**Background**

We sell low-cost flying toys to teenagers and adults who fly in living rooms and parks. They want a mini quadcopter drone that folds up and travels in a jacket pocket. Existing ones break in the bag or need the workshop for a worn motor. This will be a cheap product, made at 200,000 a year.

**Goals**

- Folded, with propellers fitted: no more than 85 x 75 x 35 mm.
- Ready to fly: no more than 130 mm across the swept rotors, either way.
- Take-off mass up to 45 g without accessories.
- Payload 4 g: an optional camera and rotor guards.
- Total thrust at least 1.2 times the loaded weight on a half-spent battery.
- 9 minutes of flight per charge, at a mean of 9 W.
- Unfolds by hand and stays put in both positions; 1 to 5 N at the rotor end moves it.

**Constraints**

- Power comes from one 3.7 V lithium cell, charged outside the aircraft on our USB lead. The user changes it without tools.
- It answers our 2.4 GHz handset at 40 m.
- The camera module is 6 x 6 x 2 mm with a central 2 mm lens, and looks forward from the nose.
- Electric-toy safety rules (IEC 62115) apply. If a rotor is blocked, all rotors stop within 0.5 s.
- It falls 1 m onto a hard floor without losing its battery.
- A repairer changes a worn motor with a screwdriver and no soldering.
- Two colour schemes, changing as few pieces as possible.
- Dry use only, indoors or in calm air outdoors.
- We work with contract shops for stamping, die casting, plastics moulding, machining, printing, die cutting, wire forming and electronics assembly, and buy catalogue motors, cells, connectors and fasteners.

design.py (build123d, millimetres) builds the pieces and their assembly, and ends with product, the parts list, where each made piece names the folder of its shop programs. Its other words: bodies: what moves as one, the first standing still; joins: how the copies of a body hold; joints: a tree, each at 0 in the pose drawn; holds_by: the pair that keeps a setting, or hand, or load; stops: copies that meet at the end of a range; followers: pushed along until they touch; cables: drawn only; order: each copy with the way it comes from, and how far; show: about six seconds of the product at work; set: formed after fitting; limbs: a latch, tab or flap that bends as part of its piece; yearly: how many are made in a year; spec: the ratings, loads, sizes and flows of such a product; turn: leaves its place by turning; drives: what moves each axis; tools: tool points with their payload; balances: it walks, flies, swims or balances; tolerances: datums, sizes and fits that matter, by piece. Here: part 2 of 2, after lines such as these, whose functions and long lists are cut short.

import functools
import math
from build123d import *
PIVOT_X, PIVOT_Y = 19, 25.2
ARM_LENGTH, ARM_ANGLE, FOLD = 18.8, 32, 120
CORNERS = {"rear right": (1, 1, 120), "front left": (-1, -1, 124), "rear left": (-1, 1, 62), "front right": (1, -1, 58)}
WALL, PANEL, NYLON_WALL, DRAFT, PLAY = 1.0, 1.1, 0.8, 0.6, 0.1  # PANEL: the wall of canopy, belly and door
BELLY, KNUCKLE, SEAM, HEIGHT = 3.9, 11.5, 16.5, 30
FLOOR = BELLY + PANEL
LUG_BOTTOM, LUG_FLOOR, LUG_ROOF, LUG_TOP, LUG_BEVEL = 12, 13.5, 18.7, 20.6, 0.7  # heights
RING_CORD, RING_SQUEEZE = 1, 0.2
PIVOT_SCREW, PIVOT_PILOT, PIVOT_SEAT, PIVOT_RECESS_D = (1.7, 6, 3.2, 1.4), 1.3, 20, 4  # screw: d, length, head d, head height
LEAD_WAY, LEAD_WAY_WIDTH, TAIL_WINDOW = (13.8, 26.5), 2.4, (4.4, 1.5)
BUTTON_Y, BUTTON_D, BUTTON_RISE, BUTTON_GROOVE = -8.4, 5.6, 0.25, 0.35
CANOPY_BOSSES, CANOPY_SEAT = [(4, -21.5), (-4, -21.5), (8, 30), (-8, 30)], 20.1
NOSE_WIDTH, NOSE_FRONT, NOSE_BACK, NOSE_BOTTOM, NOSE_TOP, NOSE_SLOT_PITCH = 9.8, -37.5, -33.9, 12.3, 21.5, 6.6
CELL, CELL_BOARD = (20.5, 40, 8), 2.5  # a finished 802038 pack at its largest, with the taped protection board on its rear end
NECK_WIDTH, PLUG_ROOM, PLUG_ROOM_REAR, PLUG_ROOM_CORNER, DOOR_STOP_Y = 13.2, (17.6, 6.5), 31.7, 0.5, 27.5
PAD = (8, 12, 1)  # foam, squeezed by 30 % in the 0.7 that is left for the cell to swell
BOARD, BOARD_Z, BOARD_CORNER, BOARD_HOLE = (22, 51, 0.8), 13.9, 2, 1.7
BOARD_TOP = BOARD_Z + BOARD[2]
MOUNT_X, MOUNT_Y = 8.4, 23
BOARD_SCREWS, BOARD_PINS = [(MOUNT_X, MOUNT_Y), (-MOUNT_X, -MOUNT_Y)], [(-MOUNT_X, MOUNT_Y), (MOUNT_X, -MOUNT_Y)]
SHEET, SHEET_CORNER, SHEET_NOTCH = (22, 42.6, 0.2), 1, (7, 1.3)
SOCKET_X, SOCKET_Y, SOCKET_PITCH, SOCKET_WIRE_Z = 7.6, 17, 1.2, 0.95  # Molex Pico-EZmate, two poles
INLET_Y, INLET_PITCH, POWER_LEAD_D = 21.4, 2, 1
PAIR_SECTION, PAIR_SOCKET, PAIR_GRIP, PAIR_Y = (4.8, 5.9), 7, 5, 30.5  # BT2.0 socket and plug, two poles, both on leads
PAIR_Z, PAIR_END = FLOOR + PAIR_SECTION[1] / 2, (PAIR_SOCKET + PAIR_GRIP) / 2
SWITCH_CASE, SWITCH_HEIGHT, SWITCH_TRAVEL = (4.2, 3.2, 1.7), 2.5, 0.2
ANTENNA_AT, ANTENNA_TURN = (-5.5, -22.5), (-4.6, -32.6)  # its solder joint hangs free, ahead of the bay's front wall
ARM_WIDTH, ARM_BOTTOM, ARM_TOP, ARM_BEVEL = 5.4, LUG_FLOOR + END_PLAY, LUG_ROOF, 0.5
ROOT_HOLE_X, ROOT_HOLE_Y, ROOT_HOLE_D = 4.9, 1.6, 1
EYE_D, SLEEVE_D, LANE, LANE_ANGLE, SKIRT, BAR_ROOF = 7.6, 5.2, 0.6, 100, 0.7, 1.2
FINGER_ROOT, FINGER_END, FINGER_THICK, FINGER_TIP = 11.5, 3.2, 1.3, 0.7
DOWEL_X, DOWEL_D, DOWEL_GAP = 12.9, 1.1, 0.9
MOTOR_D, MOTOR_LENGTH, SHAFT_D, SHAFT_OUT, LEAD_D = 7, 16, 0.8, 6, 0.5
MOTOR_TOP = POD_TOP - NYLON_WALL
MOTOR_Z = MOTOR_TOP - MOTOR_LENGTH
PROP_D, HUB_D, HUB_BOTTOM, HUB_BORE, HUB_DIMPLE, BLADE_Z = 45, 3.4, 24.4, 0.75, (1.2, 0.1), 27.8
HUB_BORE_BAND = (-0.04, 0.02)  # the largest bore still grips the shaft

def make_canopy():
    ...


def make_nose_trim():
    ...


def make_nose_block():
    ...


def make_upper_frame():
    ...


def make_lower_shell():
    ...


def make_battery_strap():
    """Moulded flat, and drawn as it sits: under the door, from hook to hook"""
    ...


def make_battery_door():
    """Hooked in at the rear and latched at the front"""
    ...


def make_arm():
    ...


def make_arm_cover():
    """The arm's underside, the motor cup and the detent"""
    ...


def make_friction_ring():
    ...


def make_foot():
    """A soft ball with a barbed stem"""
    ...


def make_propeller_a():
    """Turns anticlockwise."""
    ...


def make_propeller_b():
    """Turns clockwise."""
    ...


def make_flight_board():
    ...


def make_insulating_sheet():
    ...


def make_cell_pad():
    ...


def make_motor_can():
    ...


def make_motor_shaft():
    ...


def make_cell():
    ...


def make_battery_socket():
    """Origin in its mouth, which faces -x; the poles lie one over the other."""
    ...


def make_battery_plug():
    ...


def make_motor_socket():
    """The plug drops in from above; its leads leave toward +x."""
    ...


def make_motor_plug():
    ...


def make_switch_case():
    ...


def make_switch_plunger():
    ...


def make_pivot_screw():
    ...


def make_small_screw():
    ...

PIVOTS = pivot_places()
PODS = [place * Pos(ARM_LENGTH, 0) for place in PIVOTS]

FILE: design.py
MOTORS = [place * Pos(0, 0, MOTOR_Z) for place in PODS]
ROTORS = [Location(place.position, blades) for place, (_, _, blades) in zip(PODS, CORNERS.values())]
SOCKETS = [Location((sx * SOCKET_X, sy * SOCKET_Y, BOARD_TOP), 90 - 90 * sx) for sx, sy, _ in CORNERS.values()]
PAIR, SWITCH = Pos(PAIR_END - PAIR_SOCKET, PAIR_Y, PAIR_Z), Pos(0, BUTTON_Y, BOARD_TOP)

if __name__ == "__main__":
    arm, cover, foot, prop_a, prop_b = make_arm(), make_arm_cover(), make_foot(), make_propeller_a(), make_propeller_b()
    can, shaft, socket, plug = make_motor_can(), make_motor_shaft(), make_motor_socket(), make_motor_plug()
    pivot_screw, small_screw, ring = make_pivot_screw(), make_small_screw(), make_friction_ring()
    assembly = Compound(children=[
        make_lower_shell(),  # Lower shell-1
        make_upper_frame(),  # Upper frame-1
        make_canopy(),  # Canopy-1
        make_nose_trim(),  # Nose trim-1
        make_nose_block(),  # Nose block-1
        make_battery_door(),  # Battery door-1
        make_battery_strap(),  # Battery strap-1
        *[place * arm for place in PIVOTS],  # Arm
        *[place * cover for place in PIVOTS],  # Arm cover
        *[place * Pos(0, 0, LUG_FLOOR + (RING_CORD - RING_SQUEEZE) / 2) * ring for place in PIVOTS],  # Friction ring
        *[place * foot for place in PODS],  # Foot
        *[place * can for place in MOTORS[:2]],  # Motor B
        *[place * can for place in MOTORS[2:]],  # Motor A
        *[place * shaft for place in MOTORS[:2]],  # Motor shaft B
        *[place * shaft for place in MOTORS[2:]],  # Motor shaft A
        *[place * prop_b for place in ROTORS[:2]],  # Propeller B
        *[place * prop_a for place in ROTORS[2:]],  # Propeller A
        *[place * Pos(0, 0, PIVOT_SEAT) * pivot_screw for place in PIVOTS],  # Pivot screw
        *[Pos(x, y, CANOPY_SEAT - WALL) * Rot(180, 0, 0) * small_screw for x, y in CANOPY_BOSSES],  # Small screw
        *[Pos(x, y, BOARD_TOP) * small_screw for x, y in BOARD_SCREWS],  # Small screw
        Pos(0, 0, BOARD_Z) * make_flight_board(),  # Flight board-1
        Pos(0, 0, BOARD_Z - SHEET[2]) * make_insulating_sheet(),  # Insulating sheet-1
        Pos(0, 0, BOARD_Z - SHEET[2] - PAD[2]) * make_cell_pad(),  # Cell pad-1
        SWITCH * make_switch_case(),  # Power switch-1
        SWITCH * make_switch_plunger(),  # Switch plunger-1
        *[place * socket for place in SOCKETS],  # Motor socket
        *[place * plug for place in SOCKETS],  # Motor plug
        PAIR * make_battery_socket(),  # Battery socket-1
        PAIR * make_battery_plug(),  # Battery plug-1
        Pos(0, 0, FLOOR) * make_cell(),  # Cell-1
    ])


# ---------------------------------------------------------------- product

def spot(place, x, y, z):
    return [round(v, 3) for v in (place * Pos(x, y, z)).position]


def way(place, x, y, z):
    return [round(v, 3) for v in Vector(x, y, z).rotate(Axis.Z, place.orientation.Z).normalized()]


def motor_lead(k, name, upper):
    """From the motor's end cap up the cup's duct, between the dowels, along the arm and round the sleeve on the outside of the fold, then into the body.
    Folding winds 6.1 mm more onto the sleeve, at a radius of 2.9. That is drawn through the shell's notch from a free S of slack above the board, which has 10 to give."""
    sx, sy, _ = CORNERS[name]
    side, lane = sx * sy, 1 if upper else -1
    duct, y, z, wound = ARM_LENGTH - MOTOR_D / 2 - 0.42, lane * LEAD_D / 2, SEAM - 0.65 + 0.28 * lane, (SLEEVE_D + LANE) / 2
    on_arm = [((duct + 3.1, y, MOTOR_Z), (0, 0, -1)), ((duct + 1.55, y, MOTOR_Z - 1.6), (-1, 0, 0)), ((duct, y, MOTOR_Z), (0, 0, 1)), ((duct, y, SEAM - 2.2), (0, 0, 1)),
              ((DOWEL_X + 0.3, y, SEAM - 0.5), (-1, 0, 0)), ((FINGER_ROOT - 1, y, SEAM - 0.5), (-1, 0, 0)),
              ((ROOT_HOLE_X + 2.8, 0.8 * y, SEAM - 0.58 + 0.8 * y), (-1, -0.25 * y, 0.25 * y)), ((ROOT_HOLE_X, 0, z), (-1, 0, 0))]
    on_arm += [(tuple(Vector(wound, 0, z).rotate(Axis.Z, angle)), tuple(Vector(0, 1).rotate(Axis.Z, angle))) for angle in (28, 64, LANE_ANGLE)]
    bend, loop = (LEAD_WAY[1] - SOCKET_Y) / 4, z + 0.75
    pole = lane * side  # red and white go to pin 1, which is plus on every socket
    plug_x, plug_y = SOCKET_X + 2.5, SOCKET_Y - pole * SOCKET_PITCH / 2
    on_body = [((PIVOT_X - 4.1, LEAD_WAY[1], z), (-1, 0, 0)), ((MOUNT_X, LEAD_WAY[1], loop), (-1, 0, 0)), ((MOUNT_X - bend, LEAD_WAY[1] - bend, loop), (0, -1, 0)),
               ((MOUNT_X, LEAD_WAY[1] - 2 * bend, loop), (1, 0, 0)), ((plug_x, LEAD_WAY[1] - 2 * bend, loop), (1, 0, 0)),
               ((plug_x + bend + 0.2 * pole, plug_y + bend + 0.3 * pole, z + 0.3), (0, -1, -0.2)), ((plug_x, plug_y, BOARD_TOP + SOCKET_WIRE_Z), (-1, 0, 0))]
    through = [[f"{name} arm", spot(PIVOTS[k], p[0], side * p[1], p[2]), way(PIVOTS[k], d[0], side * d[1], d[2])] for p, d in on_arm]
    through += [["body", [sx * p[0], sy * p[1], p[2]], [sx * d[0], sy * d[1], d[2]]] for p, d in on_body]
    colour = ("red" if upper else "blue") if k < 2 else ("white" if upper else "black")
    return {"d": LEAD_D, "finish": f"{colour} plastic", "through": through}


# Plug and socket lie loose behind the cell. When the cell is taken out, it draws them with it: the socket's leads have 42 mm
# free behind their clamp, so that the pair hangs 30 mm clear of the belly, and is parted and joined there with both hands.
COIL_R = 3 * POWER_LEAD_D
COIL_X, COIL_Y, COIL_FRONT = PAIR_END + COIL_R, PAIR_Y - COIL_R, PAIR_Y - 2 * COIL_R


def power_lead(pole, *points):
    return {"d": POWER_LEAD_D, "finish": "red rubber" if pole > 0 else "black rubber", "through": [["body", list(p), list(d)] for p, d in points]}


def cell_lead(pole):
    """From the cell's protection board round to the plug."""
    z = PAIR_Z + pole * INLET_PITCH / 2
    return power_lead(pole, ((COIL_R, CELL[1] / 2, z), (0, 1, 0)), ((COIL_R, COIL_FRONT - COIL_R, z), (0, 1, 0)), ((0, COIL_FRONT, z), (-1, 0, 0)),
                      ((-PAIR_END, COIL_FRONT, z), (-1, 0, 0)), ((-COIL_X, COIL_Y, z), (0, 1, 0)), ((-PAIR_END, PAIR_Y, z), (1, 0, 0)))


def socket_lead(pole):
    """From its hole in the board through the clamp, and in one falling turn to the socket."""
    x, top, apart = pole * INLET_PITCH / 2, BOARD_Z - POWER_LEAD_D / 2, pole * 0.55
    return power_lead(pole, ((x, INLET_Y, top), (0, 1, 0)), ((x, COIL_FRONT, top), (0, 1, 0)), ((x, COIL_Y, top - 0.3 + apart / 2), (0, 1, 0)),
                      ((x - COIL_R, PAIR_Y, top - 0.5 + apart), (-1, 0, 0)), ((-PAIR_END, PAIR_Y, top - 0.7 + apart), (-1, 0, -0.15)),
                      ((-COIL_X, COIL_Y, top - 1.5 + apart), (0, -1, -0.15)), ((-PAIR_END, COIL_FRONT, top - 2.1 + apart), (1, 0, -0.05)),
                      ((PAIR_END, COIL_FRONT, top - 2.6 + apart), (1, 0, -0.15)), ((COIL_X, COIL_Y, PAIR_Z + 1.4 + 1.3 * apart), (0, 1, -0.35)),
                      ((PAIR_END, PAIR_Y, PAIR_Z + pole * INLET_PITCH / 2), (-1, 0, 0)))


def antenna():
    """About a quarter wave of insulated wire, soldered into the board and laid across the nose."""
    x, y = ANTENNA_TURN
    return {"d": LEAD_D, "finish": "grey plastic",
            "through": [["body", [*ANTENNA_AT, BOARD_TOP], [0, 0, 1]], ["body", [x, ANTENNA_AT[1] - 1.9, SEAM + 0.1], [0.3, -1, 0]], ["body", [x, y + 3, SEAM + 0.1], [0, -1, 0]],
                        ["body", [x + 3, y, SEAM + 0.1], [1, 0, 0]], ["body", [x + 15, y, SEAM + 0.1], [1, 0, 0]]]}


def moulded(folder, material, finish):
    return {"folder": folder, "material": material, "finish": finish}


def arm_steps(k, hand, n):
    return {"group": f"arm {k}", "steps": [
        {"put": [f"Arm-{k}"]},
        {"put": [f"Motor {hand}-{n}", f"Motor shaft {hand}-{n}"], "from": [0, 0, -1], "travel": 14},
        {"put": [f"Arm cover-{k}"], "from": [0, 0, -1], "travel": 18},
        {"put": [f"Foot-{k}"], "from": [0, 0, -1], "travel": 4}]}


def copies(name, *numbers):
    return [f"{name}-{n}" for n in numbers]


def spin(turns, extra=0):
    """Every rotor so many turns on; the rear ones stop parallel to the front ones, ready to fold."""
    return {f"{name} rotor": 360 * turns + extra + (62 if sy > 0 else 0) for name, (_, sy, _) in CORNERS.items()}


BLACK, FOUR = "#1e1e20 plastic", (1, 2, 3, 4)
# Arm number, corner, hand, number of the motor and propeller of that hand, direction of turning and of folding
ARMS = [(k + 1, name, "BBAA"[k], k % 2 + 1, -sx * sy) for k, (name, (sx, sy, _)) in enumerate(CORNERS.items())]
MOTOR = {hand: f"coreless motor 716, 3.7 V, 14000 rpm/V, 1.3 ohm, 1 A rated, {turning}, 0.8 mm shaft" for hand, turning in (("A", "anticlockwise"), ("B", "clockwise"))}
TACT = "tactile switch PTS810, 4.2 x 3.2 x 2.5, 1.6 N, 50 mA"

product = {
    "name": "Folding mini quadcopter",
    "yearly": 200000,
    "pieces": {
        "Lower shell": moulded("lower_shell", "ABS", BLACK),
        "Upper frame": moulded("upper_frame", "ABS", BLACK),
        "Canopy": moulded("canopy", "ABS", "#e6e8ee plastic"),
        "Nose trim": {**moulded("nose_trim", "ABS", "#62605c plastic"), "set": True},
        "Nose block": moulded("nose_block", "ABS", BLACK),
        "Battery door": moulded("battery_door", "ABS", BLACK),
        "Battery strap": moulded("battery_strap", "TPE", "black rubber"),
        "Arm": moulded("arm", "PA6", BLACK),
        "Arm cover": moulded("arm_cover", "PA6", BLACK),
        "Foot": moulded("foot", "TPE", "black rubber"),
        "Propeller A": moulded("propeller_a", "PP", "#2c2c2e plastic"),
        "Propeller B": moulded("propeller_b", "PP", "#2c2c2e plastic"),
        "Flight board": {"folder": "flight_board", "material": "FR4", "finish": "green plastic"},
        "Insulating sheet": {"folder": "insulating_sheet", "material": "PET", "finish": "clear"},
        "Cell pad": {"folder": "cell_pad", "material": "foam", "finish": "black rubber"},
        **{f"Motor {hand}": {"bought": name, "material": "steel", "finish": "nickel", "grams": 2.48} for hand, name in MOTOR.items()},
        **{f"Motor shaft {hand}": {"bought": name, "material": "steel", "finish": "steel", "grams": 0.08} for hand, name in MOTOR.items()},
        "Cell": {"bought": "lithium polymer pouch cell 802038, 3.7 V 450 mAh 25C, 40 x 20.5 x 8 with its 10 A protection board, which reads its own thermistor; two leads", "finish": "aluminium", "grams": 11},
        "Battery socket": {"bought": "BT2.0 battery socket, 2 poles, 9 A, on 48 mm leads", "material": "PA6", "finish": "white plastic", "grams": 0.15},
        "Battery plug": {"bought": "BT2.0 battery plug, 2 poles, 9 A, on the cell's leads", "material": "PA6", "finish": "white plastic", "grams": 0.1},
        "Motor socket": {"bought": "socket Molex Pico-EZmate 78171-0002, 2 poles, 2.5 A", "material": "PA6", "finish": "white plastic", "grams": 0.03},
        "Motor plug": {"bought": "plug Molex Pico-EZmate 78172-0002, 2 poles, 2.5 A, on the motor's leads", "material": "PA6", "finish": "black plastic", "grams": 0.03},
        "Power switch": {"bought": TACT, "finish": "steel", "grams": 0.05},
        "Switch plunger": {"bought": TACT, "finish": "black plastic", "grams": 0.01},
        "Friction ring": {"bought": "ORING 3.5x1", "material": "rubber NBR", "finish": "black rubber"},
        "Pivot screw": {"bought": "TAPPING 1.7x6", "finish": "nickel"},
        "Small screw": {"bought": "TAPPING 1.4x4", "finish": "nickel"},
    },
    "tolerances": {f"Propeller {hand}": {"features": [{"at": [0, 0, HUB_BOTTOM + 2], "size": list(HUB_BORE_BAND)}]} for hand in MOTOR},
    "bodies": {
        "body": ["Lower shell-1"],
        **{f"{name} arm": [f"Arm-{k}", f"Arm cover-{k}", f"Foot-{k}", f"Motor {hand}-{n}"] for k, name, hand, n, _ in ARMS},
        **{f"{name} propeller": [f"Motor shaft {hand}-{n}", f"Propeller {hand}-{n}"] for k, name, hand, n, _ in ARMS},
        "plunger": ["Switch plunger-1"],
    },
    "joins": [
        ["Nose trim-1", "Upper frame-1", "stake"],
        ["Cell pad-1", "Insulating sheet-1", "glue"],  # self-adhesive
        ["Battery door-1", "Lower shell-1", "snap"],
        ["Battery strap-1", "Lower shell-1", "snap"],
        ["Battery plug-1", "Battery socket-1", "press"],
        *[[part, "Flight board-1", "solder"] for part in ["Power switch-1", *copies("Motor socket", *FOUR)]],
        *[join for k, _, hand, n, _ in ARMS for join in (
            [f"Motor {hand}-{n}", f"Arm-{k}", "press"], [f"Arm cover-{k}", f"Arm-{k}", "snap"], [f"Foot-{k}", f"Arm cover-{k}", "snap"],
            [f"Propeller {hand}-{n}", f"Motor shaft {hand}-{n}", "press"], [f"Motor plug-{k}", f"Motor socket-{k}", "press"])],
    ],
    "joints": [
        *[{"name": f"{name} fold", "type": "hinge", "on": "body", "moves": f"{name} arm", "at": spot(PIVOTS[k - 1], 0, 0, SEAM), "axis": [0, 0, turn],
           "range": [0, FOLD], "holds_by": [f"{name} detent", "Lower shell-1"]} for k, name, _, _, turn in ARMS],
        *[{"name": f"{name} rotor", "type": "hinge", "on": f"{name} arm", "moves": f"{name} propeller", "at": spot(PODS[k - 1], 0, 0, MOTOR_TOP), "axis": [0, 0, turn]}
          for k, name, _, _, turn in ARMS],
        {"name": "switch", "type": "slide", "on": "body", "moves": "plunger", "at": spot(SWITCH, 0, 0, SWITCH_HEIGHT), "axis": [0, 0, -1], "range": [0, SWITCH_TRAVEL]},
    ],
    "stops": [{"joint": f"{name} fold", "at": end, "between": [f"Arm-{k}", lug]} for k, name, *_ in ARMS for end in (0, FOLD) for lug in ("Upper frame-1", "Lower shell-1")],
    "limbs": [{"name": f"{name} detent", "of": f"Arm cover-{k}", "box": [[FINGER_END - 1, -ARM_WIDTH / 2, LUG_BOTTOM], [FINGER_ROOT - 0.1, ARM_WIDTH / 2, SEAM]],
               "at": spot(PIVOTS[k - 1], FINGER_ROOT - 0.1, 0, ARM_BOTTOM + FINGER_THICK / 2), "axis": way(PIVOTS[k - 1], 0, 1, 0), "range": [0, 4.8]} for k, name, *_ in ARMS],
    "followers": [{"joint": f"{name} detent", "between": [f"{name} detent", "Lower shell-1"], "toward": -1} for _, name, *_ in ARMS],
    # Direct drive. Hover: 22,500 rpm, 0.44 mN m, 0.7 A. Full throttle on a half-spent cell (3.7 V, sagging to 3.35): 27,300 rpm, 0.66 mN m, 1 A
    # These are worked out from blades and winding, with a section drag of 0.08, and are not measured.
    "drives": [{"joint": f"{name} rotor", "by": [f"Motor {hand}-{n}", f"Motor shaft {hand}-{n}"], "rated": 0.00064, "peak": 0.0016, "speed": 163000, "brake": False}
               for _, name, hand, n, _ in ARMS],
    "tools": [{"on": "Nose block-1", "at": [0, NOSE_FRONT, SEAM], "payload_kg": 0.004}],
    "balances": True,
    # VBAT: the cell, 3.7 V (3.0 to 4.2), 2 A in a hover, 4 A at full throttle and 8.5 A with all rotors stalled, by its leads, plug, socket and the socket's leads to J1.
    # +3V0: regulator U4 from VBAT, 300 mA, for controller U1, inertial sensor U2, radio U3 and current amplifiers U5 and U6; all sit on the board.
    # Motors: 2.5 A each at stall, from VBAT through sockets J2 to J5 (plus on pin 1 of each), switched low by Q1 to Q4 (5 A) with diodes D1 to D4; one pair of leads each.
    # Blocked rotor: each side's two motors return through a shunt, R17 or R18, that U1 reads through U5 or U6 at 0.5 V an ampere. One blocked rotor raises that side's
    # current by two thirds at full throttle; when it lies a third over what the throttle asks for 0.2 s, U1 stops all four, by when the motor has warmed 2 K.
    # Stop: button SW1 on the board latches U4 on; a long press drops it, and the gate resistors hold all four motors off.
    "cables": [
        *[motor_lead(k - 1, name, inner) for k, name, *_ in ARMS for inner in (True, False)],
        cell_lead(1), cell_lead(-1), socket_lead(1), socket_lead(-1), antenna(),
    ],
    "order": [
        {"put": ["Lower shell-1"]},
        {"group": "insulator", "steps": [{"put": ["Insulating sheet-1"]}, {"put": ["Cell pad-1"], "from": [0, 0, -1], "travel": 5}]},
        {"put": ["@insulator"], "from": [0, 0, 1], "travel": 10},
        {"group": "board", "steps": [
            {"put": ["Flight board-1"]},
            {"put": ["Power switch-1", "Switch plunger-1"], "from": [0, 0, 1], "travel": 5},
            {"put": copies("Motor socket", *FOUR), "from": [0, 0, 1], "travel": 5}]},
        {"put": ["@board"], "from": [0, 0, 1], "travel": 15},
        {"put": copies("Small screw", 5, 6), "from": [0, 0, 1], "travel": 10},
        {"put": copies("Friction ring", *FOUR), "from": [0, 0, 1], "travel": 8},
        *[step for k, _, hand, n, _ in ARMS for step in (arm_steps(k, hand, n), {"put": [f"@arm {k}"], "from": [0, 0, 1], "travel": 20})],
        {"put": copies("Motor plug", *FOUR), "from": [0, 0, 1], "travel": 8},
        {"put": ["Nose block-1"], "from": [0, 0, 1], "travel": 10},
        {"group": "top", "steps": [
            {"put": ["Upper frame-1"]},
            {"put": ["Nose trim-1"], "from": [0, 0, 1], "travel": 6},
            {"put": ["Canopy-1"], "from": [0, 0, 1], "travel": 10},
            {"put": copies("Small screw", *FOUR), "from": [0, 0, -1], "travel": 8}]},
        {"put": ["@top"], "from": [0, 0, 1], "travel": 15},
        {"put": copies("Pivot screw", *FOUR), "from": [0, 0, 1], "travel": 12},
        {"put": ["Cell-1"], "from": [0, 0, -1], "travel": 15},
        {"group": "pair", "steps": [{"put": ["Battery socket-1"]}, {"put": ["Battery plug-1"], "from": [-1, 0, 0], "travel": 6}]},
        {"put": ["@pair"], "path": [[0, -2, 0], [0, 0, -15]]},
        {"put": ["Battery door-1"], "turn": {"at": [0, PLUG_ROOM_REAR, BELLY], "axis": [1, 0, 0], "angle": 25}, "path": [[0, -2.8, -1.3], [0, 0, -10]]},
        {"put": ["Battery strap-1"], "from": [0, 0, -1], "travel": 16},
        {"put": copies("Propeller A", 1, 2) + copies("Propeller B", 1, 2), "from": [0, 0, 1], "travel": 8},
    ],
    "show": [
        {"move": {"switch": SWITCH_TRAVEL}, "seconds": 0.2},
        {"move": {"switch": 0}, "light": True, "seconds": 0.2},
        {"move": spin(8), "seconds": 3, "steady": True},
        {"move": {**spin(8, -FOLD), **{f"{name} fold": FOLD for name in CORNERS}}, "seconds": 1.3},
        {"move": {**spin(8), **{f"{name} fold": 0 for name in CORNERS}}, "seconds": 1.3},
    ],
    "spec": {"grams": 40, "size": [None, None, HEIGHT], "volts": 3.7, "watts": 9, "run_hours": 0.15},
}
